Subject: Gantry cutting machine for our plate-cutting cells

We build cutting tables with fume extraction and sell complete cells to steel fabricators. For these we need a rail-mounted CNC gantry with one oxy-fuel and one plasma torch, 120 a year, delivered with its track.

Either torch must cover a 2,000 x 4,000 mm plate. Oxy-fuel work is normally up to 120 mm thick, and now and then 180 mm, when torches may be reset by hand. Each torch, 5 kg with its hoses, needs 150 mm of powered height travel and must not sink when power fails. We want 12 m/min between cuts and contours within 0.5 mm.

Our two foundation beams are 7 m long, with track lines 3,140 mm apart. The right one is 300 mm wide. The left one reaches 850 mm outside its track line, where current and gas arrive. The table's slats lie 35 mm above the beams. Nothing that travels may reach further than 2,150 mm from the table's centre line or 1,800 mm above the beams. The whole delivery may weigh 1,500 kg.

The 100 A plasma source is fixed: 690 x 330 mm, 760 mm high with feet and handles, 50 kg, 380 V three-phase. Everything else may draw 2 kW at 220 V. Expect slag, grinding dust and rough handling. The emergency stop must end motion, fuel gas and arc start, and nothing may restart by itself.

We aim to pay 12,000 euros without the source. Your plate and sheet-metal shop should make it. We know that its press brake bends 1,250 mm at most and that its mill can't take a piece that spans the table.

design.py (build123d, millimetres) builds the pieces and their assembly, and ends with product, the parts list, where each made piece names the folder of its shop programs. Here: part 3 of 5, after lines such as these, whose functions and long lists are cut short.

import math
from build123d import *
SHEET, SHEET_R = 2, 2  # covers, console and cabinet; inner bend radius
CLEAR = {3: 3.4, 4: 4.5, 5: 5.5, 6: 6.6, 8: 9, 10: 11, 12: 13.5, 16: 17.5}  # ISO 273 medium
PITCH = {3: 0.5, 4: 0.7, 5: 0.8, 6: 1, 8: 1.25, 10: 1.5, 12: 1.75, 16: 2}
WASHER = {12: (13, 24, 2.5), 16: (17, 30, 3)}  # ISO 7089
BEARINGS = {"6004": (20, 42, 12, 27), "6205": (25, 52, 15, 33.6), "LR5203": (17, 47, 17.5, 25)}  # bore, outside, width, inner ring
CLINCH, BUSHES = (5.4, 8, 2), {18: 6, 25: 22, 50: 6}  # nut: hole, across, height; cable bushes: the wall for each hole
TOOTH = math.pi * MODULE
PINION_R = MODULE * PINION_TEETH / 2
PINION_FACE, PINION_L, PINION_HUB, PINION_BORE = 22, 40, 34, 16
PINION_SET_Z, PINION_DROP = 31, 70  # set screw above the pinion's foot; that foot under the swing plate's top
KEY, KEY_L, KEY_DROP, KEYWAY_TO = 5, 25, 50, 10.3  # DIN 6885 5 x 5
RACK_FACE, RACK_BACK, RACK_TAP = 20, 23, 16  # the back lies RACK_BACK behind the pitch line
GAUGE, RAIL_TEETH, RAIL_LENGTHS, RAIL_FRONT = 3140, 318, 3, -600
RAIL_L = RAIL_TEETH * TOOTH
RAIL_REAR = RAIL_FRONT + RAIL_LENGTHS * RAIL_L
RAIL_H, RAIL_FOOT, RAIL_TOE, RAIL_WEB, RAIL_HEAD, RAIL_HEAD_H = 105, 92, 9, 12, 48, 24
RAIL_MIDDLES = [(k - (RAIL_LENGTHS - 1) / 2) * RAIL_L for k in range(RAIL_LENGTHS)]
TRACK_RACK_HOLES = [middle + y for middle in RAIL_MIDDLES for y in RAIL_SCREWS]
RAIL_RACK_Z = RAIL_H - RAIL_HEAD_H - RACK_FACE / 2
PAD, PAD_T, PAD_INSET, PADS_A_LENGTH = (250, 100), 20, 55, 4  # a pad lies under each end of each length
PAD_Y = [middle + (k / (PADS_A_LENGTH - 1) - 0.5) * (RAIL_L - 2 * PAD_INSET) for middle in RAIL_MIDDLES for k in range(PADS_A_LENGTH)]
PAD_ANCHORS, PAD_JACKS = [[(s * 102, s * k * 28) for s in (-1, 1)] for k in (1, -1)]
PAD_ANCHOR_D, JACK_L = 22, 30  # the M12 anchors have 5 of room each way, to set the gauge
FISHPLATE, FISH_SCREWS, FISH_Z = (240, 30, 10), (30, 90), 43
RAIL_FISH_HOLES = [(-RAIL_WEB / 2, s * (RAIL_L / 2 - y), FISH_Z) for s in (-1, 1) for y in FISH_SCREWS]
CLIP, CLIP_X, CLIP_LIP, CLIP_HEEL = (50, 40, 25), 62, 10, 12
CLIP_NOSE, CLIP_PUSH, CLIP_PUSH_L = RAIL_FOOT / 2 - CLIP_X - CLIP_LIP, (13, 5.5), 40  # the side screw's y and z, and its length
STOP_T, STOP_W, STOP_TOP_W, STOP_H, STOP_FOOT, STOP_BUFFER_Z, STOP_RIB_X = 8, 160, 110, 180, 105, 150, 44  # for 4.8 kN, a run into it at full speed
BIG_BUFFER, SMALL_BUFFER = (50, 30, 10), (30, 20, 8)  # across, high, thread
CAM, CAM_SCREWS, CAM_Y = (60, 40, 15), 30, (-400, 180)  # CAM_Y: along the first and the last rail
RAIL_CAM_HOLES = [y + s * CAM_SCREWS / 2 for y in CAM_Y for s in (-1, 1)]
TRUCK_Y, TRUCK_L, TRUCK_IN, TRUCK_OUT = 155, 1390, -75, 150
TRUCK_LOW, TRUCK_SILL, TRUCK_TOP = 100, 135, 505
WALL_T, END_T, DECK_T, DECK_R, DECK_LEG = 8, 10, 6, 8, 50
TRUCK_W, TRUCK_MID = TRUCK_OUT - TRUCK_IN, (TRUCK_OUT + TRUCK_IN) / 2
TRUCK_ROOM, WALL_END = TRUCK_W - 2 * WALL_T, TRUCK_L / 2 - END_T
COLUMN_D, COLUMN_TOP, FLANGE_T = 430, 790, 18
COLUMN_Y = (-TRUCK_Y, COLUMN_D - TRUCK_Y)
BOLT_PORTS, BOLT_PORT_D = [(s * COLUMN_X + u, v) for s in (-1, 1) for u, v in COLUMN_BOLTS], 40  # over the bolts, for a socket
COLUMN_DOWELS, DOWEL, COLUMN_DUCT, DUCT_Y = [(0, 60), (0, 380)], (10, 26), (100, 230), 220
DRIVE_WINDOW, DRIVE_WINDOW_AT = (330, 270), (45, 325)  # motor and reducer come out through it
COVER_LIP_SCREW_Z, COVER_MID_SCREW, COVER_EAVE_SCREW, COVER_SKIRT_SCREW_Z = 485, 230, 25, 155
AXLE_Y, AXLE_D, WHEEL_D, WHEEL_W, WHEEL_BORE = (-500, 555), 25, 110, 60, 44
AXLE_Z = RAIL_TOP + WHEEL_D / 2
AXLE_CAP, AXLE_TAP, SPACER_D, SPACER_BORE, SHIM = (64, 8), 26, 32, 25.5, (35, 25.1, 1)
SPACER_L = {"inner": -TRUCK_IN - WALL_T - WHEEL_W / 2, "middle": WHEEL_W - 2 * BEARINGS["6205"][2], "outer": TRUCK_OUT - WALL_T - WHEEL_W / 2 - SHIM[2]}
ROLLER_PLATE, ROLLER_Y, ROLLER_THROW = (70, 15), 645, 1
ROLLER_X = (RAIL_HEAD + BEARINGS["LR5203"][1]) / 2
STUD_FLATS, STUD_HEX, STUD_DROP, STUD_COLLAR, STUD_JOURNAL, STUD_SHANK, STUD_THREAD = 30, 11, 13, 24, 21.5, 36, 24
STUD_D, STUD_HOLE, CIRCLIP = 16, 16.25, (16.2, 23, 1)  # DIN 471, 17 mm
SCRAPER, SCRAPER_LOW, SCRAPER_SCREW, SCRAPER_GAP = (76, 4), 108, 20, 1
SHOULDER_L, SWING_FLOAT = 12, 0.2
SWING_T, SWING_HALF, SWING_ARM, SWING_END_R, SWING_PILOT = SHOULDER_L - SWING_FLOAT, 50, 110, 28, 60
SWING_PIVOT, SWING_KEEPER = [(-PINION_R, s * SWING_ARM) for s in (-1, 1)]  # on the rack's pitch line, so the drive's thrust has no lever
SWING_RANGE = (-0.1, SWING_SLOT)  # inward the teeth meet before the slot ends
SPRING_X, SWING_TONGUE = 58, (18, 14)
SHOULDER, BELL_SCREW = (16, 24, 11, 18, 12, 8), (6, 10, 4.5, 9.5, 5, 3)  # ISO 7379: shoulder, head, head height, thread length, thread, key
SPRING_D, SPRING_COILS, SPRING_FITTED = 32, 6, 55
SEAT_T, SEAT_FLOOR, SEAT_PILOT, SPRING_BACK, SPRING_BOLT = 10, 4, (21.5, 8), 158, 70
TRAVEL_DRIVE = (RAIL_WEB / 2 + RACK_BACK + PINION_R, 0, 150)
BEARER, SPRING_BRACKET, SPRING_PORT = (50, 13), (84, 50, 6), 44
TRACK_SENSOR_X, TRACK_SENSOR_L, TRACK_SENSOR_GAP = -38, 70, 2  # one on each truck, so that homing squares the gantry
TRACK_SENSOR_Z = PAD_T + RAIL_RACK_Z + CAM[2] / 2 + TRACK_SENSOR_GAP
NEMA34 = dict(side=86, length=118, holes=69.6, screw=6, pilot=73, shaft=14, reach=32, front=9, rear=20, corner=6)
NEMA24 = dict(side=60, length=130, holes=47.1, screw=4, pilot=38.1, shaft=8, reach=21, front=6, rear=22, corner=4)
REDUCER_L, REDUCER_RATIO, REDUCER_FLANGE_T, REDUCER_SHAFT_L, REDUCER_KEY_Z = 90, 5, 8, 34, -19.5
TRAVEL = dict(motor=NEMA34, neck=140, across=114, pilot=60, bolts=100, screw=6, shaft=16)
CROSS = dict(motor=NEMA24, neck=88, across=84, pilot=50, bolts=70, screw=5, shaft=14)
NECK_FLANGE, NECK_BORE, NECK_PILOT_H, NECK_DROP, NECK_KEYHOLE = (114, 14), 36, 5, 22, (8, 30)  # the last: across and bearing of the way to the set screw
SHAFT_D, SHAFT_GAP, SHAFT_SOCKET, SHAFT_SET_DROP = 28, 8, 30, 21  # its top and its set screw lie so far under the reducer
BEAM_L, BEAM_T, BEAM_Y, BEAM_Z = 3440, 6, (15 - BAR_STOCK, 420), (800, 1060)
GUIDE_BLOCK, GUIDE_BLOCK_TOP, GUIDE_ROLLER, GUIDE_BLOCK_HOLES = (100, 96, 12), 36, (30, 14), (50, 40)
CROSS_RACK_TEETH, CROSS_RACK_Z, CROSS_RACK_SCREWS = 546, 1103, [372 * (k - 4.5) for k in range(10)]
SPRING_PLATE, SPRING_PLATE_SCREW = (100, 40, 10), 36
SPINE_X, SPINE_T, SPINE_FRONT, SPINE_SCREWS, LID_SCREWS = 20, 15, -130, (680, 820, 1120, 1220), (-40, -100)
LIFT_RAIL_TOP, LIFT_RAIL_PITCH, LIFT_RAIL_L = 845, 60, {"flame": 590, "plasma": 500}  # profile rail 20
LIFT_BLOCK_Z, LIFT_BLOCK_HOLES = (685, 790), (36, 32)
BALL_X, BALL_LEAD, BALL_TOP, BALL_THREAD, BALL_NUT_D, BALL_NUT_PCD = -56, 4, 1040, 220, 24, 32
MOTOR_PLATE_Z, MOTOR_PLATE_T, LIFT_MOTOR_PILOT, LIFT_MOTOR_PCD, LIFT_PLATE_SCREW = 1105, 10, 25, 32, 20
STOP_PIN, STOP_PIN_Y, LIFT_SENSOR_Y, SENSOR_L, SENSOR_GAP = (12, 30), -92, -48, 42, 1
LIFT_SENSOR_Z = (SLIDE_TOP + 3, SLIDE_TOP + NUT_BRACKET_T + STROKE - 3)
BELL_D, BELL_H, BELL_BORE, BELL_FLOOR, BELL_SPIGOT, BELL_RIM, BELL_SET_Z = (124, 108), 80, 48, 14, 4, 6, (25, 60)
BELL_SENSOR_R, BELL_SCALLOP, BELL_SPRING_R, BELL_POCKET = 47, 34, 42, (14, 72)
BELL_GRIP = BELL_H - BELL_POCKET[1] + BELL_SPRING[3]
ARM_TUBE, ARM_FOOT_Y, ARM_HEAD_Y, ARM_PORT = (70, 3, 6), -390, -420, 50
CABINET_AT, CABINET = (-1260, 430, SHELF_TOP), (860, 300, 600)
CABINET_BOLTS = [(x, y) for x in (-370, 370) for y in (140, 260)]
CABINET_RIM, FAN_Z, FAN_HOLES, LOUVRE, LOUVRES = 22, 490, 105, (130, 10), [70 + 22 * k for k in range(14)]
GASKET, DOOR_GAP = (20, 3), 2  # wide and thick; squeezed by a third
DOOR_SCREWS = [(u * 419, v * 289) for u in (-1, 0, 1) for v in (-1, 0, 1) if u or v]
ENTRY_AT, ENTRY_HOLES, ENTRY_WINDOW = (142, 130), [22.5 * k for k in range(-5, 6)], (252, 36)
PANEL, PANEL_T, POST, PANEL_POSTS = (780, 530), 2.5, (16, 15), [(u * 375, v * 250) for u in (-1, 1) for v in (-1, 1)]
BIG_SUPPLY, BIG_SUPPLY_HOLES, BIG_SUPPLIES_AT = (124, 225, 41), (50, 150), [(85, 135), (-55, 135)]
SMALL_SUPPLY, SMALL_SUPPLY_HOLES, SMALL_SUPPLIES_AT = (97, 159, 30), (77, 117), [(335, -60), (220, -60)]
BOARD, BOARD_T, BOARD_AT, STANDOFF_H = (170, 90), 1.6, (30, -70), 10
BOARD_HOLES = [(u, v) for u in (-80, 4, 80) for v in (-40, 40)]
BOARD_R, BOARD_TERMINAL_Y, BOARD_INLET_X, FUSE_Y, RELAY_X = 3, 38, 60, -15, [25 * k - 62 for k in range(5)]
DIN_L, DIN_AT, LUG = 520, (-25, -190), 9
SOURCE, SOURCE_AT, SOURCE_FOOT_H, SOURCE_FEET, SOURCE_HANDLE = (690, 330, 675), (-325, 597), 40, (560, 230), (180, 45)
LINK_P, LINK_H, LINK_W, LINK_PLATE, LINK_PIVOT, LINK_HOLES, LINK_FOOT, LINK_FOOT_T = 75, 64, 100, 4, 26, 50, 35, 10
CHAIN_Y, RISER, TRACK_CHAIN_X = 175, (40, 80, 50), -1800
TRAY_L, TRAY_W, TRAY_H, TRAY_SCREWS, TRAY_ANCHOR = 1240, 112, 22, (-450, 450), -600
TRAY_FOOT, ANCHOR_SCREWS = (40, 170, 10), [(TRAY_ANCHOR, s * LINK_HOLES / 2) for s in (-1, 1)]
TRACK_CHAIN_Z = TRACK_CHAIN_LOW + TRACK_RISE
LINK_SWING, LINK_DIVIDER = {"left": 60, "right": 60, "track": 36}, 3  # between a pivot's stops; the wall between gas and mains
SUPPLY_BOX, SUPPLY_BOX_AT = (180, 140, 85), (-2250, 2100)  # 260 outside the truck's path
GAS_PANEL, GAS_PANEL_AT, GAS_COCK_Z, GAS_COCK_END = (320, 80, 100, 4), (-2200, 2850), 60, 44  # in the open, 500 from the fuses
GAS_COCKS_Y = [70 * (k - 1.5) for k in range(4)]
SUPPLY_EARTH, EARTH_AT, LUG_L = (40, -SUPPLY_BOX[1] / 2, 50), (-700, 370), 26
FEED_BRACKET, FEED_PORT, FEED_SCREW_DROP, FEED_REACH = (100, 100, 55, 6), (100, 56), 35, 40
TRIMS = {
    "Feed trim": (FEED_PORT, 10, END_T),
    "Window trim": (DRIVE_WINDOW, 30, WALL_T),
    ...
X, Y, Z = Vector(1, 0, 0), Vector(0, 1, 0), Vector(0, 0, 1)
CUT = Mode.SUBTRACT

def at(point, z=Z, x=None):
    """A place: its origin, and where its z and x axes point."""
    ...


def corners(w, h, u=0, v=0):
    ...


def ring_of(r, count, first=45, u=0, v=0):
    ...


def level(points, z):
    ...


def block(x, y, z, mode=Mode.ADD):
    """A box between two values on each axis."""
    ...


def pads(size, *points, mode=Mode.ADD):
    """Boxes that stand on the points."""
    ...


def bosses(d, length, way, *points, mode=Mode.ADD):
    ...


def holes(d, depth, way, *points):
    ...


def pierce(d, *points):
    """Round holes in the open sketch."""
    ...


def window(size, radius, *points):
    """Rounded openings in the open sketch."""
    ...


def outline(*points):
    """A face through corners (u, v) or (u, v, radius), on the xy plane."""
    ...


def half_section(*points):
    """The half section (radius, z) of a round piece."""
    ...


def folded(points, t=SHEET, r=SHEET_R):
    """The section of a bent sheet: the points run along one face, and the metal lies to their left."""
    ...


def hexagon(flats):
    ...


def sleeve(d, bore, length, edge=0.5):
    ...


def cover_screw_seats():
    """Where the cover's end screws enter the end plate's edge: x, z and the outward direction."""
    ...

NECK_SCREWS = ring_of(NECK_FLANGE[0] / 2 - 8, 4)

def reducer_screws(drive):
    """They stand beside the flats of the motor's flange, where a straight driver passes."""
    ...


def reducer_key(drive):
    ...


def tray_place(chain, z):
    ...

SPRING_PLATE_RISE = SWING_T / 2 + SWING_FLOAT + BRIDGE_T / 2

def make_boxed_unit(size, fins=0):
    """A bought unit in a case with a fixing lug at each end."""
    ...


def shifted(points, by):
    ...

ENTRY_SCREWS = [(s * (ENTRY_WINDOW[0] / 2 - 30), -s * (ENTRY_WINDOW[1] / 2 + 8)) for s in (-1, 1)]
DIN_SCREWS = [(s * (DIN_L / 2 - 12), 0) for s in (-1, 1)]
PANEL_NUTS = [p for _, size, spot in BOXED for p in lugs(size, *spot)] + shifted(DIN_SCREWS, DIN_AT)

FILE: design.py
def make_door_gasket():
    w, h = CABINET[0] - 2 * SHEET, CABINET[2] - 2 * SHEET
    with BuildPart() as gasket:
        with BuildSketch():
            Rectangle(w, h)
            Rectangle(w - 2 * GASKET[0], h - 2 * GASKET[0], mode=CUT)
            pierce(CLEAR[4], *DOOR_SCREWS)
        extrude(amount=GASKET[1])
    return gasket.part


def make_cabinet_roof():
    w, d, r = CABINET[0] / 2, CABINET[1], SHEET + SHEET_R
    with BuildPart() as roof:
        extrude(outline((-w, d), (-w, 0, r), (w, 0, r), (w, d)), SHEET)
    return roof.part


def make_cabinet_floor():
    with BuildPart() as floor:
        add(make_cabinet_roof())
        with BuildSketch():
            with Locations(ENTRY_AT):
                RectangleRounded(*ENTRY_WINDOW, 6)
        extrude(amount=SHEET, mode=CUT)
        holes(CLEAR[6], SHEET, Z, *level(CABINET_BOLTS, 0))
        holes(CLINCH[0], SHEET, Z, *level(shifted(ENTRY_SCREWS, ENTRY_AT), 0))
    return floor.part


def make_door_frame():
    w, h = CABINET[0] - 2 * SHEET, CABINET[2] - 2 * SHEET
    with BuildPart() as frame:
        with BuildSketch():
            Rectangle(w, h)
            window((w - 2 * CABINET_RIM, h - 2 * CABINET_RIM), 10, (0, 0))
            pierce(CLINCH[0], *DOOR_SCREWS)
        extrude(amount=-SHEET)
    return frame.part


def make_cabinet_door():
    with BuildPart() as door:
        with BuildSketch():
            RectangleRounded(CABINET[0], CABINET[2], 4)
            pierce(CLEAR[4], *DOOR_SCREWS)
        extrude(amount=SHEET)
    return door.part


def make_panel_post():
    return sleeve(POST[0], 6, POST[1], 0)


def make_mounting_plate():
    with BuildPart() as plate:
        with BuildSketch():
            RectangleRounded(*PANEL, 5)
            pierce(CLEAR[6], *PANEL_POSTS)
            pierce(CLINCH[0], *PANEL_NUTS)
            pierce(CLEAR[4], *[p for spot in BIG_SUPPLIES_AT for p in corners(*BIG_SUPPLY_HOLES, *spot)])
            pierce(CLEAR[3], *[p for spot in SMALL_SUPPLIES_AT for p in corners(*SMALL_SUPPLY_HOLES, *spot)])
            pierce(CLEAR[3], *shifted(BOARD_HOLES, BOARD_AT))
        extrude(amount=-PANEL_T)
    return plate.part


def make_power_supply(size, spread, screw):
    """Its terminals lie on the step at -y."""
    w, length, h = size
    with BuildPart() as supply:
        pads(size, (0, 0, 0))
        block((-w / 2, w / 2), (-length / 2, 17 - length / 2), (h / 2, h), CUT)
        pads((w - 24, 4, 1), *[(0, 9 * k + 10, h - 1) for k in range(-5, 6)], mode=CUT)  # vents
        holes(screw, screw + 1, Z, *level(corners(*spread), 0))
    return supply.part


def make_din_rail():
    """EN 60715 top-hat rail 35 x 7.5."""
    half = [(13.5, 0), (13.5, 6.5), (17.5, 6.5), (17.5, 7.5), (12.5, 7.5), (12.5, 1)]
    with BuildPart() as rail:
        extrude(Plane.YZ * outline(*half, *[(-u, v) for u, v in half[::-1]]), DIN_L / 2, both=True)
        holes(CLEAR[4], 1, Z, *level(DIN_SCREWS, 0))
    return rail.part


def make_din_unit(size, poles, levels=1):
    w, length, h = size
    with BuildPart() as unit:
        pads((w, length, 0.7 * h), (0, 0, 4))
        pads((w, 0.55 * length, h - 4), (0, 0, 4))
        pads((w, 30, 2.5), (0, 0, 4), mode=CUT)
        pads((w, 35, 1), (0, 0, 6.5), mode=CUT)
        for v, z in ((0.39 * length, 4 + 0.7 * h), (0.2 * length, h))[:levels]:
            holes(5, 4, -Z, *[((k + 0.5) * w / poles - w / 2, s * v, z) for k in range(poles) for s in (-1, 1)])
    return unit.part


def make_relay_board():
    with BuildPart() as board:
        with BuildSketch():
            RectangleRounded(*BOARD, BOARD_R)
            pierce(3.5, *BOARD_HOLES)
            pierce(2.7, (BOARD_INLET_X, FUSE_Y))  # the fuse holder's peg
        extrude(amount=BOARD_T)
    return board.part


def make_fan():
    with BuildPart() as fan:
        with BuildSketch():
            RectangleRounded(120, 120, 6)
            pierce(115.6, (0, 0))
            pierce(4, *corners(FAN_HOLES, FAN_HOLES))
            Circle(21)
        extrude(amount=25)
        pads((118, 5, 3), (0, 0, 0))
        pads((5, 118, 3), (0, 0, 0))
        with PolarLocations(37, 7), Locations(Location((0, 0, 14), (35, 0, 0))):
            Box(36, 26, 1.5)
    return fan.part


def make_entry_plate():
    with BuildPart() as plate:
        with BuildSketch():
            RectangleRounded(ENTRY_WINDOW[0] + 16, ENTRY_WINDOW[1] + 28, 8)
            pierce(15, *[(x, 0) for x in ENTRY_HOLES])
            pierce(CLEAR[4], *ENTRY_SCREWS)
        extrude(amount=6)
    return plate.part


# ---------------------------------------------------------------- Plasma source
SOURCE_END_T, SOURCE_SOCKET_Z, SOURCE_SOCKETS = 12, 110, (-100, -20, 50, 110)


def source_screws(s):
    """Where the hood's screws stand on the side that faces s."""
    end, top = SOURCE[0] / 2 - SOURCE_END_T - 20, SOURCE_FOOT_H + SOURCE[2]
    spots = [(x, z) for x in (-end, 0, end) for z in (top - 28, SOURCE_FOOT_H + 40)] + [(x, top / 2) for x in (-end, end)]
    return [at((x, s * SOURCE[1] / 2, z), s * Y) for x, z in spots]


def make_source_screw():
    with BuildPart() as head:
        revolve(half_section((0, 0), (7, 0), (7, 1), (5, 1), (5, 4, 2), (0, 4)), Axis.Z)
        pads((5, 1, 2), (0, 0, 2), mode=CUT)
        pads((1, 5, 2), (0, 0, 2), mode=CUT)
    return head.part


def make_source_case():
    length, width, height = SOURCE
    half, top = length / 2 - SOURCE_END_T, SOURCE_FOOT_H + height
    with BuildPart() as case:
        block((-half, half), (-width / 2, width / 2), (SOURCE_FOOT_H + 12, top))
        fillet(case.edges().filter_by(Axis.X).group_by(Axis.Z)[-1], 8)
        for s in (-1, 1):
            block((-half, half), (s * (width / 2 - 1), s * width / 2), (top - 50, top - 48), CUT)  # edge of the hood
    return case.part


def make_source_frame():
    """Base, feet, front and rear panels and the two handles; the front faces +x."""
    length, width, height = SOURCE
    front, top, (grip, rise) = length / 2, SOURCE_FOOT_H + height, SOURCE_HANDLE
    with BuildPart() as frame:
        pads((length, width, 12), (0, 0, SOURCE_FOOT_H))
        bosses(50, SOURCE_FOOT_H, Z, *level(corners(*SOURCE_FEET), 0))
        holes(8, 20, Z, *level(corners(*SOURCE_FEET), 0))
        for s in (-1, 1):
            pads((SOURCE_END_T, width, height), (s * (front - SOURCE_END_T / 2), 0, SOURCE_FOOT_H))
            with BuildSketch(Plane.YZ.offset(s * front)):
                add(outline((-grip / 2, top), (grip / 2, top), (grip / 2 - 22, top + rise, 12), (22 - grip / 2, top + rise, 12)))
                window((grip - 70, rise - 22), 8, (0, top + rise / 2 - 4))
            extrude(amount=-s * 30)
        block((front - 3, front), (22 - width / 2, width / 2 - 22), (top - 190, top - 24), CUT)  # control panel
        for k in range(7):
            block((front - 8, front), (18 - width / 2, width / 2 - 18), (top - 250 - 36 * k, top - 230 - 36 * k), CUT)  # louvres
        bosses(40, 22, X, (front - 3, 0, top - 135))  # current knob, display, lamps, switches and the panel's screws
        block((front - 6, front), (-135, -65), (top - 155, top - 105), CUT)
        bosses(7, 4, X, *[(front - 3, 26 * k, top - 72) for k in range(5)])
        bosses(12, 12, X, (front - 3, -100, top - 172), *[(front - 3, y, top - 135) for y in (65, 110)])
        bosses(9, 2, X, *[(front, s * (width / 2 - 11), top - z) for s in (-1, 1) for z in (24, 190)], (front, 0, top - 12))
        bosses(34, 14, X, *[(front, y, SOURCE_SOCKET_Z) for y in SOURCE_SOCKETS[1:]])
        with BuildSketch(Plane.YZ.offset(-front)):  # fan guard
            for r in (120, 90, 60, 30):
                with Locations((0, top - 250)):
                    Circle(r)
                    Circle(r - 18, mode=CUT)
        extrude(amount=6, mode=CUT)
    return frame.part


def make_work_socket():
    return sleeve(44, 16, 14, 3)


# ---------------------------------------------------------------- Drag chains
def link_sides():
    """Adds a link's side plates to the open part: outside at its own pivot, inside at the next."""
    r, outer, inner = LINK_H / 2, LINK_W / 2 - LINK_PLATE, LINK_W / 2 - 2 * LINK_PLATE - 0.3
    for x, y, play in ((0, outer, 0), (LINK_P, inner, 0.3)):
        with BuildSketch(Plane.XZ) as cheek:
            with Locations((x, 0)):
                Circle(r)
                Rectangle(LINK_P - r - 1, LINK_H, align=(Align.MAX if x else Align.MIN, Align.CENTER))
                Circle((LINK_PIVOT + play) / 2, mode=CUT)
        for s in (-1, 1):
            extrude(Pos(0, s * (y + LINK_PLATE / 2), 0) * cheek.sketch, LINK_PLATE / 2, both=True)
    for s in (-1, 1):
        block((r + 1, LINK_P - r - 1), (s * inner, s * LINK_W / 2), (-r, r))


def make_chain_link():
    with BuildPart() as link:
        link_sides()
        pads((30, LINK_W - 4 * LINK_PLATE, 5), (LINK_P / 2, 0, -LINK_H / 2), (LINK_P / 2, 0, LINK_H / 2 - 5))
    return link.part


def make_track_link():
    """A separator keeps the hoses from the mains cables."""
    with BuildPart() as link:
        add(make_chain_link())
        pads((30, LINK_DIVIDER, LINK_H), (LINK_P / 2, 0, -LINK_H / 2))
    return link.part


def make_chain_end():
    with BuildPart() as link:
        link_sides()
        pads((24, LINK_W - 4 * LINK_PLATE, LINK_FOOT_T), (LINK_P / 2, 0, -LINK_FOOT))
        pads((36, 7, 4), *[(LINK_P / 2, 12 * k, -LINK_FOOT + 3) for k in range(-3, 4)])
        holes(CLEAR[5], LINK_FOOT_T, Z, *[(LINK_P / 2, s * LINK_HOLES / 2, -LINK_FOOT) for s in (-1, 1)])
    return link.part


def make_chain_pivot():
    """Its face stands 0.7 proud of the link's side at z = 0."""
    with BuildPart() as pivot:
        bosses(LINK_PIVOT, 2 * LINK_PLATE + 1, -Z, (0, 0, 0.7))
    return pivot.part


def make_supply_box():
    """For current only, fed from the buyer's isolator on the wall; glands at +x."""
    with BuildPart() as box:
        add(make_boxed_unit(SUPPLY_BOX))
        holes(6, 14, Y, SUPPLY_EARTH)
    return box.part


def make_gas_panel():
    """An open angle for the four inlet cocks; its face lies on x = 0, and its foot points to -x."""
    length, foot, height, t = GAS_PANEL
    with BuildPart() as panel:
        extrude(Plane.XZ * folded([(-foot, 0), (0, 0), (0, height)], t, t), length / 2, both=True)
        holes(22.3, t, -X, *[(0, y, GAS_COCK_Z) for y in GAS_COCKS_Y])
        holes(CLEAR[8], t, Z, *[(20 - foot, s * (length / 2 - 15), 0) for s in (-1, 1)])  # anchors
    return panel.part


def make_gas_cock():
    """A bulkhead ball valve with a hose barb at each end; its shoulder lies on z = 0 and its lever at +x."""
    with BuildPart() as cock:
        extrude(hexagon(27), -50)
        bosses(22, 16, Z, (0, 0, 0))
        bosses(10, GAS_COCK_END + 75, Z, (0, 0, -75))
        bosses(12, 26, X, (0, 0, -28))
        block((26, 29), (-7, 7), (-80, -20))
        holes(7, GAS_COCK_END + 75, Z, (0, 0, -75))
    return cock.part


def make_feed_bracket():
    """Carries the track chain's moving end; origin at its upper edge on the end plate."""
    width, reach, drop, t = FEED_BRACKET
    with BuildPart() as bracket:
        extrude(Plane.YZ * folded([(reach, 0), (0, 0), (0, -drop)], t, t), width / 2, both=True)
        holes(CLEAR[6], t, Y, *[(s * LINK_HOLES / 2, 0, -FEED_SCREW_DROP) for s in (-1, 1)])
        holes(5, t, -Z, *[(s * LINK_HOLES / 2, FEED_REACH + LINK_P / 2, 0) for s in (-1, 1)])
    return bracket.part


# ---------------------------------------------------------------- List of pieces
STEEL, THIN_STEEL, ALUMINIUM = "mild steel S235", "steel DC01", "aluminium 6061-T6"
BLACK, ORANGE, SILVER, SLATE = "#161616 paint", "#d8481c paint", "#c9ccd1 paint", "#2f3138 paint"
PIECES = {}


def made(material, finish, *names):
    for name in names:
        PIECES[name] = {"folder": name.lower().replace(" ", "_"), "material": material, "finish": finish}


def bought(name, sold_as, material, finish, grams, threads=(), **more):
    PIECES[name] = {"bought": sold_as, "material": material, "finish": finish, "grams": grams, **more}
    if threads:
        PIECES[name]["threads"] = list(threads)


def tapped(d, depth, way, *points, male=False, pitch=None):
    return [{"male": male, "d": d, "pitch": pitch or PITCH[d], "from": list(p), "to": list(Vector(p) + way * depth)} for p in points]


made(STEEL, "blackened steel", "Rail pad", "Rail clip", "Fishplate", "Switch cam", "Tray foot", "Swing plate", "Spring plate", "Stop dog", "Nut bracket")
made(STEEL, BLACK, "Rail stop", "Stop rib", "Inner wall", "Outer wall", "End plate", "Feed end plate", "Front deck", "Console deck", "Rear deck", "Column plate", "Column flange")
made(STEEL, BLACK, "Roller plate", "Drive bearer", "Spring bracket", "Feed bracket", "Arm base", "Console arm", "Arm top", "Gas panel")
made(STEEL, SILVER, "Beam front", "Beam top", "Beam back", "Beam bottom", "Diaphragm", "End frame", "Buffer angle")
made(STEEL, "grey steel", "Upper guide bar", "Lower guide bar", "Beam foot")
made(STEEL, ORANGE, "Shelf arm", "Shelf rail", "Shelf deck")
made(STEEL, SLATE, "Lifter lid", "Valve lid", "Panel post", "Console floor")
made(THIN_STEEL, ORANGE, "Truck cover A", "Truck cover B", "End cap")
made(THIN_STEEL, SLATE, "Lifter cover", "Console front", "Console back", "Console side", "Console door", "Cabinet shell", "Cabinet roof", "Cabinet floor", "Door frame", "Cabinet door")
made(THIN_STEEL, BLACK, "Switch strip", "Chain tray")
made(THIN_STEEL, SILVER, "Cable floor")
made("galvanised steel DX51D", "zinc steel", "Mounting plate", "Filter grid")
made("steel C45", "bright steel", "Wheel", "Axle", "Roller stud", "Pinion", "Pinion shaft", "Travel shaft")
made("free-cutting steel 11SMnPb30", "zinc steel", "Axle cap", "Inner spacer", "Middle spacer", "Outer spacer", "Pinion spacer", "Spring seat")
made(ALUMINIUM, "aluminium", "Carriage plate", "Bridge", "Neck", "Travel neck", "Lifter back", "Lifter spine", "Slide", "Flame slide", "Support plate", "Motor plate", "Flame arm", "Plasma arm", "Torch bell")
made(ALUMINIUM, BLACK, "Torch collar", "Chain riser")
made("acetal (POM)", "black plastic", "Torch bush")
made("steel C45", "blackened steel", "Scraper")
made("spring steel", "blackened steel", "Mesh spring", "Cross spring", "Bell spring")
made("FR4", "green", "Relay board")
# Threads that a lock nut pulls against
PIECES["Roller stud"]["threads"] = tapped(STUD_D, STUD_THREAD, -Z, (0, 0, STUD_SHANK), male=True)
PIECES["Drive bearer"]["threads"] = tapped(12, BEARER[1], Z, (TRAVEL_DRIVE[0] + SWING_PIVOT[0], 0, 0)) + tapped(12, BEARER[1], Z, (TRACK_SENSOR_X, 0, 0), pitch=1)
PIECES["Lifter spine"]["threads"] = tapped(12, SPINE_T, Z, *[(LIFT_SENSOR_Y, z, 0) for z in LIFT_SENSOR_Z], pitch=1)
PIECES["Torch bell"]["threads"] = tapped(12, BELL_FLOOR, Z, *level(ring_of(BELL_SENSOR_R, 3, 90), 0), pitch=1)

bought("Rail", "crane rail 24 kg/m, 2 m, head and rack seat machined, drilled", "steel", "grey steel", 45000, tapped(6, RAIL_WEB, X, *[(-RAIL_WEB / 2, y, RAIL_RACK_Z) for y in RAIL_CAM_HOLES]) + tapped(10, RAIL_WEB, X, *RAIL_FISH_HOLES))

# The lengths of a rack set butt together, away from the rails' joints, and are drawn as one piece
bought("Track rack", "toothed rack module 2, 20 x 25, matched set of four lengths, 136, 318, 318 and 182 teeth", "steel C45", "blackened steel", 21300, tapped(6, RACK_TAP, X, *[(-RACK_BACK, y, 0) for y in TRACK_RACK_HOLES]))
bought("Cross rack", "toothed rack module 2, 20 x 25, matched set of two lengths, 546 teeth", "steel C45", "grey steel", 12200, tapped(6, RACK_TAP, X, *[(-RACK_BACK, y, 0) for y in CROSS_RACK_SCREWS]))
bought("Track buffer", "rubber buffer 50 x 30 M10, one tapped hole", "rubber NR", "black rubber", 105, tapped(10, 15, Z, (0, 0, 0)))
bought("Cross buffer", "rubber buffer 30 x 20 M8, one tapped hole", "rubber NR", "black rubber", 28, tapped(8, 12, Z, (0, 0, 0)))
bought("Wheel shim", "shim ring DIN 988 25 x 35, picked from 0.5 to 1.5", "steel", "bright steel", 3.7)
bought("Circlip", "external circlip DIN 471 17 x 1", "spring steel", "blackened steel", 0.8, flexible=True)
bought("Key", "parallel key DIN 6885 A 5 x 5 x 25", "steel C45", "bright steel", 4.7)
bought("Bell screw", "shoulder screw ISO 7379 6 x 30 M5, with locking patch", "steel", "blackened steel", 10, tapped(5, BELL_SCREW[3], -Z, (0, 0, -BELL_GRIP), male=True))
bought("Shoulder screw", "shoulder screw ISO 7379 16 x 12 M12, with locking patch", "steel", "blackened steel", 72, tapped(12, SHOULDER[3], -Z, (0, 0, -SHOULDER_L), male=True))
for number in ("6004", "6205"):
    PIECES[f"Inner ring {number}"] = PIECES[f"Outer ring {number}"] = {"bought": f"BEARING {number}"}
for ring, grams in (("Inner", 35), ("Outer", 135)):
    bought(f"{ring} ring LR5203", "track roller LR5203 17 x 47 x 17.5, two rows of balls, sealed, 8.4 kN static", "bearing steel", "ground steel", grams)
for axis, size, rating, grams in (("Travel", NEMA34, "34, 86 x 118, keyed shaft 14, 8.5 N m, 6 A", 3800), ("Cross", NEMA24, "24, 60 x 108 with a rear cap of 22, shaft 8, 4.5 N m, 5 A", 1900)):
    bought(f"{axis} motor", f"NEMA stepper motor {rating}", "laminated steel", "aluminium" if axis == "Cross" else "black paint", 0.9 * grams)
    bought(f"{axis} motor cap", f"NEMA stepper motor {rating}", "die-cast aluminium", "black paint", 0.08 * grams)
    bought(f"{axis} motor rotor", f"NEMA stepper motor {rating}", "steel", "ground steel", 80 if axis == "Travel" else 20)
    sold_as = f"planetary reducer {size['side']} mm, 5:1, with clamp hub"
    bought(f"{axis} reducer", sold_as, "steel", "aluminium", 0.55 * grams, tapped(size["screw"], 16, -Z, *level(corners(size["holes"], size["holes"]), REDUCER_L)))
    bought(f"{axis} reducer output", sold_as, "steel", "ground steel", 250)
    bought(f"{axis} reducer input", sold_as, "steel", "ground steel", 150)
bought("Track sensor", "inductive proximity switch M12 x 70, NPN, 4 mm, 24 V", "brass", "chrome", 45, tapped(12, TRACK_SENSOR_L - 5, Z, (0, 0, 0), male=True, pitch=1))
bought("Proximity switch", "inductive proximity switch M12 x 42, NPN, 2 mm, 24 V", "brass", "chrome", 25, tapped(12, SENSOR_L - 5, Z, (0, 0, 0), male=True, pitch=1))
bought("Switch nut", "panel nut M12 x 1", "brass", "chrome", 4, tapped(12, 4, Z, (0, 0, 0), pitch=1))
bought("Panel nut", "panel nut M22 x 1.5", "PA6", "black plastic", 3, tapped(22, 6, Z, (0, 0, 0), pitch=1.5))
bought("Guide", "double-shaft linear guide 42 mm, 3440 long", "aluminium and hardened steel", "aluminium", 8800)
bought("Guide block", "four-roller block for double-shaft guide 42 mm", "aluminium and bearing steel", "aluminium", 620, tapped(6, GUIDE_BLOCK[2], -Z, *level(corners(*GUIDE_BLOCK_HOLES), GUIDE_BLOCK_TOP)))
bought("Limit switch", "limit switch ME-8108 with roller lever, 5 A 250 V", "zinc die-cast", "#3f7fc4 paint", 110)
bought("Limit lever", "limit switch ME-8108 with roller lever, 5 A 250 V", "steel", "blackened steel", 30)
bought("Junction box", "junction box 100 x 60 x 55 with terminals, IP65", "ABS V0", "dark grey plastic", 220)
bought("Spark unit", "ignition transformer 24 V 10 W, 12 kV", "epoxy", "black plastic", 180)
for rail, torch in (("Lift rail", "plasma"), ("Flame rail", "flame")):
    bought(rail, f"profile rail 20, {LIFT_RAIL_L[torch]} long", "bearing steel", "ground steel", 2.2 * LIFT_RAIL_L[torch])
bought("Lift block", "profile rail carriage 20, standard, 17.8 kN", "bearing steel", "ground steel", 300, tapped(5, 6, -Z, *level(corners(*LIFT_BLOCK_HOLES), 30)))
BALL_SCREW, SUPPORT, LIFT_MOTOR = "ball screw and nut 12 x 4, thread 220 long, 8.8 kN", "fixed bearing unit FK10 with lock nut", "DC motor 24 V 50 W with gearhead, 42 mm, 420 rpm, 0.8 N m"
bought("Ball screw", BALL_SCREW, "bearing steel", "bright steel", 215, tapped(12, BALL_THREAD, -Z, (0, 0, 0), male=True, pitch=BALL_LEAD) + tapped(10, 16, Z, (0, 0, 20), male=True, pitch=1))
bought("Ball nut", BALL_SCREW, "bearing steel", "grey steel", 137, tapped(12, 40, -Z, (0, 0, 10), pitch=BALL_LEAD))
bought("Screw support", SUPPORT, "steel", "blackened steel", 180)
bought("Support core", SUPPORT, "bearing steel", "bright steel", 50, tapped(10, 9, Z, (0, 0, 27), pitch=1))
bought("Coupling", "jaw coupling with clamp hubs 20 x 25, bores 8 and 8, 5 N m", "aluminium", "aluminium", 16)
bought("Lift motor", LIFT_MOTOR, "steel", "zinc steel", 600, tapped(4, 8, Z, *level(ring_of(LIFT_MOTOR_PCD / 2, 4), 0)))
bought("Lift motor shaft", LIFT_MOTOR, "steel", "ground steel", 12)
FLAME_TORCH, PILOT, VALVES, PLASMA_TORCH = "oxy-fuel machine torch 32 mm with valves and flashback arresters", "pilot igniter with gas solenoid 24 V 8 W", "gas valve block, three solenoids 24 V 8 W", "plasma machine torch 100 A, 38 mm"
bought("Flame torch", FLAME_TORCH, "brass", "brass", 1500)
bought("Flame nozzle", FLAME_TORCH, "copper", "#5a4030 paint", 45)
bought("Fuel knob", FLAME_TORCH, "aluminium", "red paint", 10)
bought("Oxygen knob", FLAME_TORCH, "aluminium", "blue paint", 10)
bought("Igniter", PILOT, "brass", "brass", 580)
bought("Igniter knob", PILOT, "aluminium", "red paint", 10)
bought("Igniter coil", PILOT, "PA6", "black plastic", 110)
bought("Valve block", VALVES, "brass", "brass", 1300)
bought("Valve coils", VALVES, "PA6", "black plastic", 510)
bought("Plasma torch", PLASMA_TORCH, "phenolic laminate", "black plastic", 800)
bought("Plasma ring", PLASMA_TORCH, "PA6", "#1f4fa8 plastic", 15)
bought("Plasma cup", PLASMA_TORCH, "ceramic", "#c9a583 plastic", 40)
bought("Plasma nozzle", PLASMA_TORCH, "copper", "copper", 10)
CNC = "CNC cutting controller 24 V 40 W with screen, keypad, power switch and emergency stop 2 NC"
bought("Controller", CNC, "steel", "#2b2e36 paint", 5200)
bought("Screen", CNC, "PC", "#14161a plastic", 180)
bought("Keypad", CNC, "PET", "#9aa3b0 plastic", 15)
bought("Start key", CNC, "PET", "#2fa878 plastic", 1)
bought("Pause key", CNC, "PET", "#c8403a plastic", 1)
bought("Stop guard", CNC, "PA6", "yellow plastic", 15)
bought("Stop button", CNC, "PA6", "red plastic", 20)
bought("Power rocker", CNC, "PA6", "#8e1418 plastic", 8)
BARREL = tapped(22, 14, -Z, (0, 0, 0), male=True, pitch=1.5)
bought("Selector", "selector switch 22 mm, flame or plasma, 24 V 3 A", "zinc die-cast", "chrome", 55, BARREL)
bought("Key switch", "key switch 22 mm, off, on and a sprung reset position, 24 V 3 A", "PA6", "black plastic", 50, BARREL)
bought("Push button", "push button 22 mm, ignition, 24 V 3 A", "PA6", "red plastic", 35, BARREL)
bought("Toggle", "toggle switch 12 mm, torch jog, 24 V 3 A", "brass", "chrome", 22, tapped(12, 14, -Z, (0, 0, 0), male=True, pitch=1))
bought("Stepper drive", "digital stepper drive 24 to 80 V, 7.2 A", "aluminium", "black paint", 520)
bought("Arc height unit", "arc-voltage height controller 24 V with plate finding, motor output 100 W", "steel", "light grey paint", 1800)
bought("Arc interface", "plasma interface 24 V: isolated 100:1 divider with filter and fuse, start relay, arc-transfer output", "ABS V0", "dark grey plastic", 150)
bought("Flame height unit", "capacitive height controller 24 V, motor output 100 W", "aluminium", "aluminium", 400)  # its sensing ring is an option and isn't fitted; the toggles set the torch
bought("Drive supply", "switch-mode supply 48 V 600 W, 12.5 A, 225 x 124 x 41", "aluminium", "aluminium", 980, tapped(4, 5, Z, *level(corners(*BIG_SUPPLY_HOLES), 0)))
bought("Control supply", "switch-mode supply 24 V 150 W, 6.5 A, 159 x 97 x 30", "aluminium", "aluminium", 480, tapped(3, 4, Z, *level(corners(*SMALL_SUPPLY_HOLES), 0)))
bought("Top-hat rail", f"top-hat rail 35 x 7.5, {DIN_L} long", "steel", "zinc steel", 180)
bought("Breaker", "circuit breaker 2 pole 230 V D16, with clip for a top-hat rail", "PA6 V0", "white plastic", 220)
bought("Contactor", "contactor 4 pole 18 A with mirror contact, coil 24 V, with clip for a top-hat rail", "PA6 V0", "dark grey plastic", 360)
bought("Safety relay", "emergency-stop relay 24 V, two channels, monitored manual reset, with clip for a top-hat rail", "PA6 V0", "yellow plastic", 200)
bought("Terminal row", "double-level terminal blocks 40 x 4 mm2, 4 of them for earth, clip on a top-hat rail", "PA6 V0", "grey plastic", 660)
bought("Standoff", "hexagon standoff M3 x 10, male and female", "brass", "brass", 2, tapped(3, 6, -Z, (0, 0, 0), male=True) + tapped(3, 7, -Z, (0, 0, STANDOFF_H)))
bought("Fan", "axial fan 120 x 120 x 25, 24 V 4 W, threaded corners", "PBT-GF30", "black plastic", 150, tapped(4, 25, Z, *level(corners(FAN_HOLES, FAN_HOLES), 0)))
bought("Fan filter", "fan filter 120 x 120 with washable mat, IP54", "ABS V0", "black plastic", 45)
bought("Filter mat", "filter mat G3, 15 thick, cut to 200 x 350", "polyester felt", "white cloth", 15)
bought("Door gasket", "self-adhesive sealing strip 20 x 3, 2.9 m", "EPDM foam", "black rubber", 25)
bought("Entry plate", "cable entry plate with eleven gripping grommets", "TPE", "grey rubber", 100)
INVERTER = "inverter plasma source LGK-100, 380 V three-phase, 100 A"
bought("Source case", INVERTER, "steel", "#2f6fae paint", 38000)
bought("Source frame", INVERTER, "steel", "#1c1d20 paint", 12000, tapped(8, 20, Z, *level(corners(*SOURCE_FEET), 0)))
bought("Work socket", INVERTER, "PA6", "red plastic", 30)
bought("Source screw", INVERTER, "steel", "zinc steel", 3)
bought("Supply box", "fuse box IP65, 380 V 40 A and 220 V 16 A, with earth and work terminals", "steel", "grey paint", 1800, tapped(6, 14, Y, SUPPLY_EARTH))
bought("Gas cock", "bulkhead ball valve DN8 with hose barbs, M22 x 1.5, degreased for oxygen", "brass", "brass", 280, tapped(22, 16, Z, (0, 0, 0), male=True, pitch=1.5))
bought("Cock nut", "lock nut M22 x 1.5", "brass", "brass", 13, tapped(22, 6, Z, (0, 0, 0), pitch=1.5))
bought("Earth lug", "ring terminal M6 for an earth wire of 10 mm2", "copper", "zinc steel", 4)
bought("Lock washer", "serrated lock washer DIN 6798 A 6.4", "spring steel", "zinc steel", 0.4)
bought("Clinch nut", "self-clinching nut M4 for 2 mm sheet", "steel", "zinc steel", 0.7, tapped(4, 2 * CLINCH[2], Z, (0, 0, -CLINCH[2])))
for hole, length in BUSHES.items():
    bought(f"Cable bush {hole}", f"rubber grommet for a hole of {hole} in a wall of {length}", "rubber EPDM", "black rubber", hole * length / 80)
for trim, (size, _, wall) in TRIMS.items():
    bought(trim, f"grommet strip for a wall of {wall}, {2 * sum(size)} long", "rubber EPDM", "black rubber", round(sum(size) * (wall + 7) / 170))
bought("Hole plug", f"blind grommet for a hole of {BOLT_PORT_D} in a wall of {BEAM_T}", "rubber EPDM", "grey rubber", 7)
for kind, sold_as in (("Chain", "drag chain 50 x 80, pitch 75, radius 75"), ("Track", "drag chain 50 x 80 with separators, pitch 75, radius 125")):
    bought(f"{kind} link", sold_as, "PA6-GF30", "#1b1b1d plastic", 120)
    bought(f"{kind} end", sold_as, "PA6-GF30", "#1b1b1d plastic", 120)
    bought(f"{kind} pivot", sold_as, "PA6", "#e8c020 plastic", 5)

# ---------------------------------------------------------------- Places, in the order of assembly
PLACES, BODIES, JOINS, JOINTS, COUPLES, STOPS, SPRINGS, DRIVES, FOLLOWERS, LOOPS = {}, {"track": []}, [], [], [], [], [], [], [], []
STANDARDS = {"Cap screw": "ISO4762", "Button screw": "ISO7380", "Sunk screw": "ISO10642", "Bolt": "ISO4017", "Set screw": "ISO4026", "Nut": "ISO4032", "Washer": "ISO7089", "Dowel": "ISO2338"}


def standard(kind, size):
    name = f"{kind} {size}"
    PIECES[name] = {"bought": f"{STANDARDS[kind]} {size}"}
    if kind.endswith("screw"):
        PIECES[name]["finish"] = "blackened steel"
    return name


def join(how, copies, *others):
    JOINS.extend([a, b, how] for a in copies for b in others)


class Kit:
    """Something that is put together step by step, in a frame of its own. The methods copy, step, put, screws and bearing return the names of the copies."""

    def __init__(self, body, frame=Location(), steps=None):
        self.body, self.frame, self.steps = body, frame, [] if steps is None else steps

    def within(self, frame=Location(), body=None):
        """The same steps, seen from another frame or on another body."""
        return Kit(body or self.body, self.frame * frame, self.steps)

    def aside(self, frame=Location(), body=None):
        """A new group, which is built on the bench."""
        return Kit(body or self.body, self.frame * frame)

    def point(self, p):
        return [round(v, 6) for v in (self.frame * Pos(*p)).position]

    def way(self, v):
        return [round(b - a, 6) for a, b in zip(self.point((0, 0, 0)), self.point(v))]

    def copy(self, piece, place=Location(), body=None):
        PLACES.setdefault(piece, []).append(self.frame * place)
        name = f"{piece}-{len(PLACES[piece])}"
        BODIES.setdefault(body or self.body, []).append(name)
        return name

    def step(self, names, way=Z, travel=50, then=()):
        """The copies leave their places along way, and then by any further straight moves."""
        route = {"path": [self.way(move) for move in (way * travel, *then)]} if then else {"from": self.way(way), "travel": travel}
        self.steps.append({"put": list(names), **route})
        return names

    def put(self, piece, *places, way=Z, travel=50, then=(), body=None):
        return self.step([self.copy(piece, place, body) for place in places or [Location()]], way, travel, then)

    def screws(self, kind, d, length, out, *points, then=()):
        """Screws whose heads face out. Set screws go in with thread locker."""
        return self.put(standard(kind, f"M{d}x{length}"), *[at(p, out) for p in points], way=out, travel=length + 2, then=then)

    def bearing(self, number, place, way, inner, outer):
        return self.step([self.copy(f"Inner ring {number}", place, inner), self.copy(f"Outer ring {number}", place, outer)], way, 30)

    def mount(self, name, group, way=Z, travel=100):
        self.steps += [{"group": name, "steps": group.steps}, {"put": [f"@{name}"], "from": self.way(way), "travel": travel}]

    def joint(self, name, kind, on, p, axis, **more):
        """The joint and the body that it moves have one name."""
        JOINTS.append({"name": name, "type": kind, "on": on, "moves": name, "at": self.point(p), "axis": self.way(axis), **more})


def side_on(x, y=0, z=0):
    """For a plate drawn with u along y and v upward."""
    return at((x, y, z), X, Y)


def face_on(y, x=0, z=0):
    """For a plate drawn with u along x and v upward, its z toward the front."""
    return at((x, y, z), -Y, X)


def fit_earth(kit, then=()):
    """A lug on bare metal, its wire toward the kit's +x."""
    kit.put("Earth lug", then=then)
    kit.put("Lock washer", Pos(0, 0, 1), then=then)
    kit.screws("Cap screw", 6, 10, Z, (0, 0, 2), then=then)


def fit_bush(kit, hole, host, **route):
    join("snap", kit.put(f"Cable bush {hole}", **route), host)


def fit_trim(kit, trim, place, host, **route):
    join("snap", kit.within(place).put(trim, **route), host)


def with_clinch_nuts(kit, piece, place, face, spots, way=Z, travel=50):
    """The nuts are pressed in from behind before the sheet is welded or fitted out; face is its back, seen from the front."""
    bench = kit.aside()
    sheet = bench.put(piece, place)
    join("press", bench.within(face).put("Clinch nut", *[Pos(*spot) for spot in spots], way=-Z, travel=10), *sheet)  # the sheet flows into the nut's undercut, which locks it
    kit.mount(f"{piece.lower()} with nuts", bench, way, travel)
    return sheet


def lay_supply(shop):
    """The trays of the track chain on their feet, and beside them, clear of the truck, the fuse box and the gas panel."""
    for k in range(2):
        tray = shop.within(tray_place("track", 0) * Pos(k * TRAY_L, 0, 0))
        tray.put("Tray foot", *[Pos(x, 0, 0) for x in (*TRAY_SCREWS, TRAY_ANCHOR)[: 3 - k]])
        tray.put("Chain tray", Pos(0, 0, TRAY_FOOT[2]))
        tray.screws("Button screw", 5, 8, Z, *[(x, 0, TRAY_FOOT[2] + SHEET) for x in TRAY_SCREWS])
    box, panel = shop.within(Pos(*SUPPLY_BOX_AT)), shop.within(Pos(*GAS_PANEL_AT))
    box.put("Supply box")
    fit_earth(box.within(at(SUPPLY_EARTH, -Y, X)))
    panel.put("Gas panel")
    panel.put("Gas cock", *[at((-GAS_PANEL[3], y, GAS_COCK_Z), X, Z) for y in GAS_COCKS_Y], way=-X)
    panel.put("Cock nut", *[at((0, y, GAS_COCK_Z), X, Z) for y in GAS_COCKS_Y], way=X)


def lay_track(shop):
    """Pads on the buyer's foundation, then rails with their fishplates, racks, cams, clips and stops. Returns the rail and rack under each truck."""
    under, middle = {}, (RAIL_FRONT + RAIL_REAR) / 2
    for side in (-1, 1):
        line, inward = shop.within(Pos(side * GAUGE / 2, 0, 0)), -side * X
        pad_y = [middle + y for y in PAD_Y] + [RAIL_FRONT - PAD_INSET, RAIL_REAR + PAD_INSET]
        line.put("Rail pad", *[Pos(0, y, 0) for y in pad_y])
        line.screws("Set screw", 10, JACK_L, Z, *[(u, y + v, JACK_L) for y in pad_y for u, v in PAD_JACKS])
        track = line.within(Pos(0, middle, PAD_T))
        rails = [track.put("Rail", Pos(0, y, 0), travel=120)[0] for y in RAIL_MIDDLES]
        for y in RAIL_MIDDLES[1:]:
            joint = track.within(at((-side * RAIL_WEB / 2, y - RAIL_L / 2, FISH_Z), inward, Y))
            joint.put("Fishplate")
            joint.screws("Cap screw", 10, 20, Z, *[(s * x, 0, FISHPLATE[2]) for s in (-1, 1) for x in FISH_SCREWS])
        under[side] = rails[0], track.put("Track rack", at((side * (RAIL_WEB / 2 + RACK_BACK), 0, RAIL_RACK_Z), Z, side * X), way=side * X)[0]
        track.screws("Cap screw", 6, 25, inward, *[(-side * RAIL_WEB / 2, y, RAIL_RACK_Z) for y in TRACK_RACK_HOLES])
        for y in (RAIL_MIDDLES[0] + CAM_Y[0], RAIL_MIDDLES[-1] + CAM_Y[1]):
            track.put("Switch cam", at((-side * (RAIL_WEB + CAM[1]) / 2, y, RAIL_RACK_Z), Z, Y), way=inward)
            track.screws("Cap screw", 6, 50, inward, *[(-side * (RAIL_WEB / 2 + CAM[1]), y + s * CAM_SCREWS / 2, RAIL_RACK_Z) for s in (-1, 1)])
        for s in (-1, 1):
            track.put("Rail clip", *[at((s * CLIP_X, y, 0), Z, s * X) for y in PAD_Y])
        track.screws("Cap screw", 12, 40, Z, *[(s * CLIP_X, y, CLIP[2]) for s in (-1, 1) for y in PAD_Y])
        for s in (-1, 1):
            track.screws("Set screw", 6, CLIP_PUSH_L, s * X, *[(s * (RAIL_FOOT / 2 + CLIP_PUSH_L), y + s * CLIP_PUSH[0], CLIP_PUSH[1]) for y in PAD_Y])
        for y, s in ((RAIL_FRONT, 1), (RAIL_REAR, -1)):
            end = line.within(at((0, y, PAD_T), Z, s * X))
            stop = end.aside()
            join("weld", stop.put("Rail stop"), *stop.put("Stop rib", *[side_on(k * STOP_RIB_X) for k in (-1, 1)], way=-Y, travel=STOP_FOOT))
            end.mount(f"rail stop {side:+d} {s:+d}", stop, -Y, 120)
            end.screws("Cap screw", 12, 25, Z, *[(k * CLIP_X, -PAD_INSET, STOP_T) for k in (-1, 1)])
            end.put("Track buffer", at((0, 0, STOP_BUFFER_Z), Y), way=Y)
            end.screws("Cap screw", BIG_BUFFER[2], 20, -Y, (0, -STOP_T, STOP_BUFFER_Z))
    return under


def swing_drive(host, frame, name, axis, slide, rack, gap):
    """Hangs a stepper, its reducer and a pinion under host. gap: where the rack has a tooth space, along the frame's y."""
    swing, pinion, rotor = f"{name} swing", f"{name} pinion", f"{name} rotor"
    cross = axis == "Cross"
    drive, kit, turn = CROSS if cross else TRAVEL, host.aside(frame, swing), Rot(0, 0, -math.degrees(math.remainder(gap, TOOTH) / PINION_R))
    size, rise = drive["motor"], drive["neck"]
    gearbox, motor, shaft = kit.aside(Pos(0, 0, rise)), kit.within(Pos(0, 0, rise + REDUCER_L)), kit.within(turn, pinion)
    kit.put("Swing plate")
    join("press", kit.put("Neck" if cross else "Travel neck"), kit.bearing("6004", Pos(0, 0, -NECK_DROP), -Z, pinion, swing)[1])
    _, output, sun = gearbox.step([gearbox.copy(f"{axis} reducer"), gearbox.copy(f"{axis} reducer output", turn, pinion), gearbox.copy(f"{axis} reducer input", body=rotor)], Z, 60)
    lower = gearbox.within(Pos(0, 0, -rise) * turn, pinion)
    lower.put("Key", Pos(0, 0, rise) * reducer_key(drive), way=X, travel=10)
    lower.put("Pinion shaft" if cross else "Travel shaft", way=-Z)
    lower.screws("Set screw", 6, 8, Y, (0, drive["shaft"] / 2 + 8, rise - SHAFT_SET_DROP))
    kit.mount(f"{name} reducer", gearbox, Z, rise + PINION_DROP + 10)
    kit.screws("Cap screw", drive["screw"], 20, Z, *level(reducer_screws(drive), rise + REDUCER_FLANGE_T))
    kit.screws("Sunk screw", 6, 25, -Z, *level(NECK_SCREWS, -SWING_T))
    shaft.put("Pinion spacer", Pos(0, 0, PINION_L - PINION_DROP), way=-Z)
    shaft.put("Key", Pos(0, 0, -KEY_DROP), way=X, travel=10)
    wheel = shaft.put("Pinion", Pos(0, 0, -PINION_DROP), way=-Z)
    shaft.screws("Set screw", 6, 8, Y, (0, PINION_BORE / 2 + 8, PINION_SET_Z - PINION_DROP))
    stator, _, spindle = motor.step([motor.copy(f"{axis} motor"), motor.copy(f"{axis} motor cap", Rot(0, 0, 90)), motor.copy(f"{axis} motor rotor", body=rotor)])
    motor.screws("Cap screw", size["screw"], 16 if cross else 20, Z, *level(corners(size["holes"], size["holes"]), size["front"]))
    join("clamp", [sun], spindle)
    host.mount(f"{name} drive", kit, -Z, rise + REDUCER_L + size["length"] + 60)
    fixed = host.within(frame)
    fixed.put("Shoulder screw", *[at((*p, -SWING_T), -Z) for p in (SWING_PIVOT, SWING_KEEPER)], way=-Z, travel=35)
    spring_at, seat_at = [at((x, 0, -SWING_T / 2), X) for x in (SPRING_X, SPRING_X + SPRING_FITTED)]
    nut, nut_at = standard("Nut", "M12"), at((SPRING_BACK, 0, -SWING_T / 2), -X)
    if cross:
        spring, wall = fixed.put("Cross spring", spring_at, way=X, travel=110)[0], SPRING_PLATE[2]
        fixed.put("Spring seat", seat_at, way=X, travel=70)
        fixed.put(nut, nut_at, way=X)
        fixed.put("Spring plate", side_on(SPRING_BACK, 0, -SWING_T / 2), way=X)
        fixed.screws("Cap screw", 6, 25, X, *[(SPRING_BACK + wall, s * SPRING_PLATE_SCREW, SPRING_PLATE_RISE - SWING_T / 2) for s in (-1, 1)])
    else:
        spring, wall = fixed.put("Mesh spring", spring_at, way=X, travel=SPRING_BACK - SPRING_X - SPRING_FITTED - 0.5, then=[Z * 60])[0], SPRING_BRACKET[2]
        fixed.put("Spring seat", seat_at, way=X, travel=20, then=[Z * 60])
        fixed.put(nut, nut_at, travel=60)
    fixed.put(nut, at((SPRING_BACK + wall, 0, -SWING_T / 2), X), way=X)
    fixed.screws("Bolt", 12, SPRING_BOLT, X, (SPRING_X + SPRING_FITTED + SEAT_FLOOR + SPRING_BOLT, 0, -SWING_T / 2))
    SPRINGS.append({"copy": spring, "from": [swing, fixed.point(spring_at.position)], "to": [host.body, fixed.point(seat_at.position)]})
    fixed.joint(swing, "hinge", host.body, (*SWING_PIVOT, 0), -Z, range=list(SWING_RANGE))  # the spring presses the teeth home; drawn with their backlash open
    fixed.joint(pinion, "hinge", swing, (0, 0, 0), Z)
    fixed.joint(rotor, "hinge", swing, (0, 0, rise + REDUCER_L), Z)
    COUPLES.append({"follows": pinion, "drive": slide, "ratio": sum(fixed.way(Y)) * math.degrees(1 / PINION_R), "between": [*wheel, rack]})
    COUPLES.append({"follows": rotor, "drive": pinion, "ratio": REDUCER_RATIO, "between": [sun, output], "unit": True})
    return [stator, spindle]


def weld_truck(kit, side):
    """MIG fillet and butt welds; flange and bearers are then faced. After the paint come dowels, bush and trims. The kit's frame has its origin on the rail's centre line, halfway along the truck, and x to the right."""
    wall_x = [side * (x + k * WALL_T / 2) - WALL_T / 2 for x, k in ((TRUCK_IN, 1), (TRUCK_OUT, -1))]
    mid, sill, turned = side * TRUCK_MID, TRUCK_TOP - DECK_LEG, kit.within(at((0, 0, 0), Z, side * X))
    outer = kit.put("Outer wall", side_on(wall_x[1]))
    across = kit.put("Column plate", face_on(COLUMN_Y[0] + WALL_T, mid, sill), face_on(COLUMN_Y[1], mid, sill), way=-side * X)
    across += turned.put("Drive bearer", *[Pos(0, s * SWING_ARM, TRAVEL_DRIVE[2] + SWING_FLOAT) for s in (-1, 1)], way=-X)
    across += turned.put("Roller plate", *[at((0, s * ROLLER_Y, TRUCK_SILL + ROLLER_PLATE[1] / 2), s * Z, X) for s in (-1, 1)], way=-X)
    walls = outer + kit.put("Inner wall", side_on(wall_x[0]), way=-side * X)
    join("weld", turned.put("Spring bracket", Pos(TRUCK_OUT, 0, TRAVEL_DRIVE[2] - SWING_T / 2), way=X), *outer)
    decks = kit.put("Front deck" if side > 0 else "Console deck", Pos(mid, -WALL_END, TRUCK_TOP)) + kit.put("Rear deck", Pos(mid, COLUMN_Y[1], TRUCK_TOP))
    ends = []
    for s, cap in zip((-1, 1), decks):
        ends += kit.put("Feed end plate" if side < 0 < s else "End plate", at((0, s * (TRUCK_L - END_T) / 2, 0), -side * Y, side * X), way=s * Y)
        join("weld", ends[-1:], cap)
    flange = kit.put("Column flange", Pos(mid, COLUMN_Y[0], COLUMN_TOP - FLANGE_T))
    join("weld", across + decks + ends + flange, *walls)
    join("weld", across[:2], *flange)
    join("press", kit.put(standard("Dowel", f"{DOWEL[0]}x{DOWEL[1]}"), *[Pos(mid + x, COLUMN_Y[0] + y, COLUMN_TOP - FLANGE_T) for x, y in COLUMN_DOWELS]), *flange)
    if side < 0:
        fit_bush(kit.within(Pos(mid, ARM_FOOT_Y - TRUCK_Y, TRUCK_TOP)), ARM_PORT, decks[0])
        fit_trim(kit, "Window trim", at((-TRUCK_OUT, *DRIVE_WINDOW_AT), -X, Y), *outer)
        fit_trim(kit, "Feed trim", at((TRACK_CHAIN_X + GAUGE / 2, TRUCK_L / 2, TRACK_CHAIN_Z), Y, X), ends[1])
    return ends


def fit_scraper(kit, s):
    """The kit's x points outward."""
    face = WALL_END - ROLLER_PLATE[0]
    kit.put("Scraper", at((0, s * face, 0), -s * Y, s * X), way=-s * Y, travel=20)
    kit.screws("Sunk screw", 4, 12, -s * Y, *[(k * SCRAPER_SCREW, s * (face - SCRAPER[1]), TRUCK_SILL + ROLLER_PLATE[1] / 2) for k in (-1, 1)])


def fit_side_rollers(kit, name, s):
    """A pair at one end of the guiding truck. If one truck is blocked, the other's motor puts 4.9 kN on a roller."""
    width = BEARINGS["LR5203"][2]
    for k, which in ((-1, "inner"), (1, "outer")):
        roller, stud = f"{name} {which} roller", kit.within(at((k * ROLLER_X, s * (ROLLER_Y + ROLLER_THROW), TRUCK_SILL), Z, s * X))
        stud.put("Roller stud", way=-Z)
        for kind, z in (("Washer", 0), ("Nut", WASHER[STUD_D][2])):
            stud.put(standard(kind, f"M{STUD_D}"), Pos(0, 0, ROLLER_PLATE[1] + z), travel=25, then=[-Y * 80, -Z * 120])
        stud.bearing("LR5203", Pos(0, -ROLLER_THROW, -STUD_DROP - width), -Z, kit.body, roller)
        stud.put("Circlip", Pos(0, -ROLLER_THROW, -STUD_DROP - width - CIRCLIP[2]), way=-Z, travel=10)
        stud.joint(roller, "hinge", kit.body, (0, -ROLLER_THROW, -STUD_DROP - width / 2), Z)


def fit_wheel(kit, name, rail):
    """The kit's origin is the wheel's centre, and its z points outward."""
    hub, half, width = kit.aside(), WHEEL_W / 2, BEARINGS["6205"][2]
    wheel = hub.put("Wheel", body=name)
    join("press", wheel, hub.bearing("6205", Pos(0, 0, -half), -Z, kit.body, name)[1])
    hub.put("Middle spacer", Pos(0, 0, width - half))
    join("press", wheel, hub.bearing("6205", Pos(0, 0, half - width), Z, kit.body, name)[1])
    kit.mount(name, hub, X, WHEEL_D + 40)
    kit.put("Inner spacer", Pos(0, 0, -half - SPACER_L["inner"]), way=X, travel=100)
    kit.put("Outer spacer", Pos(0, 0, half), way=X, travel=100)
    kit.put("Wheel shim", Pos(0, 0, half + SPACER_L["outer"]), way=X, travel=100)
    kit.put("Axle", Pos(0, 0, TRUCK_MID), way=-Z, travel=TRUCK_W + 10)
    for z, out in ((TRUCK_IN, -Z), (TRUCK_OUT, Z)):
        kit.put("Axle cap", at((0, 0, z), out), way=out)
        kit.screws("Sunk screw", 10, 25, out, Z * z + out * AXLE_CAP[1])
    kit.joint(name, "hinge", kit.body, (0, 0, 0), Z)
    COUPLES.append({"follows": name, "drive": "gantry", "between": [*wheel, rail], "friction": True})


def build_truck(shop, side, rail, rack):
    name, kit = "left" if side < 0 else "right", shop.aside(Pos(side * GAUGE / 2, TRUCK_Y, 0), "gantry")
    ends, turned = weld_truck(kit, side), kit.within(at((0, 0, 0), Z, side * X))
    for s, end in ((-1, "front"), (1, "rear")):
        fit_scraper(turned, s * side)
        if side < 0:
            fit_side_rollers(turned, f"{name} {end}", s * side)
    for y, end in zip(AXLE_Y, ("front", "rear")):
        fit_wheel(kit.within(at((0, y, AXLE_Z), side * X, -Z)), f"{name} {end} wheel", rail)
    motor = swing_drive(turned, Pos(*TRAVEL_DRIVE), name, "Travel", "gantry", rack, side * (RAIL_FRONT - TRUCK_Y))
    turned.put("Track sensor", Pos(TRACK_SENSOR_X, -side * SWING_ARM, TRACK_SENSOR_Z), way=-Z, travel=80)
    turned.put("Switch nut", at((TRACK_SENSOR_X, -side * SWING_ARM, TRAVEL_DRIVE[2] + SWING_FLOAT), -Z, X), way=-Z, travel=60)
    if side < 0:
        feed = kit.within(Pos(TRACK_CHAIN_X + GAUGE / 2, TRUCK_L / 2, TRACK_CHAIN_Z - LINK_FOOT))
        feed.put("Feed bracket", way=Y)
        feed.screws("Cap screw", 6, 16, Y, *[(s * LINK_HOLES / 2, FEED_BRACKET[3], -FEED_SCREW_DROP) for s in (-1, 1)])
    shop.mount(f"{name} truck", kit, Z, 200)
    return ends, motor


def cover_truck(shop, side):
    kit = shop.within(at((side * GAUGE / 2, TRUCK_Y, 0), Z, side * X))
    cover = kit.aside()
    join("weld", cover.put("Truck cover A"), *cover.put("Truck cover B", way=-Y))
    kit.mount(f"truck cover {side:+d}", cover, X, 200)
    for k, (x, z, (ox, oz)) in enumerate(cover_screw_seats()):
        along = [(TRUCK_L - END_T) / 2] + [COVER_MID_SCREW] * (k == 0)
        kit.screws("Button screw", 5, 10, Vector(ox, 0, oz), *[(x + SHEET * ox, s * y, z + SHEET * oz) for y in along for s in (-1, 1)])
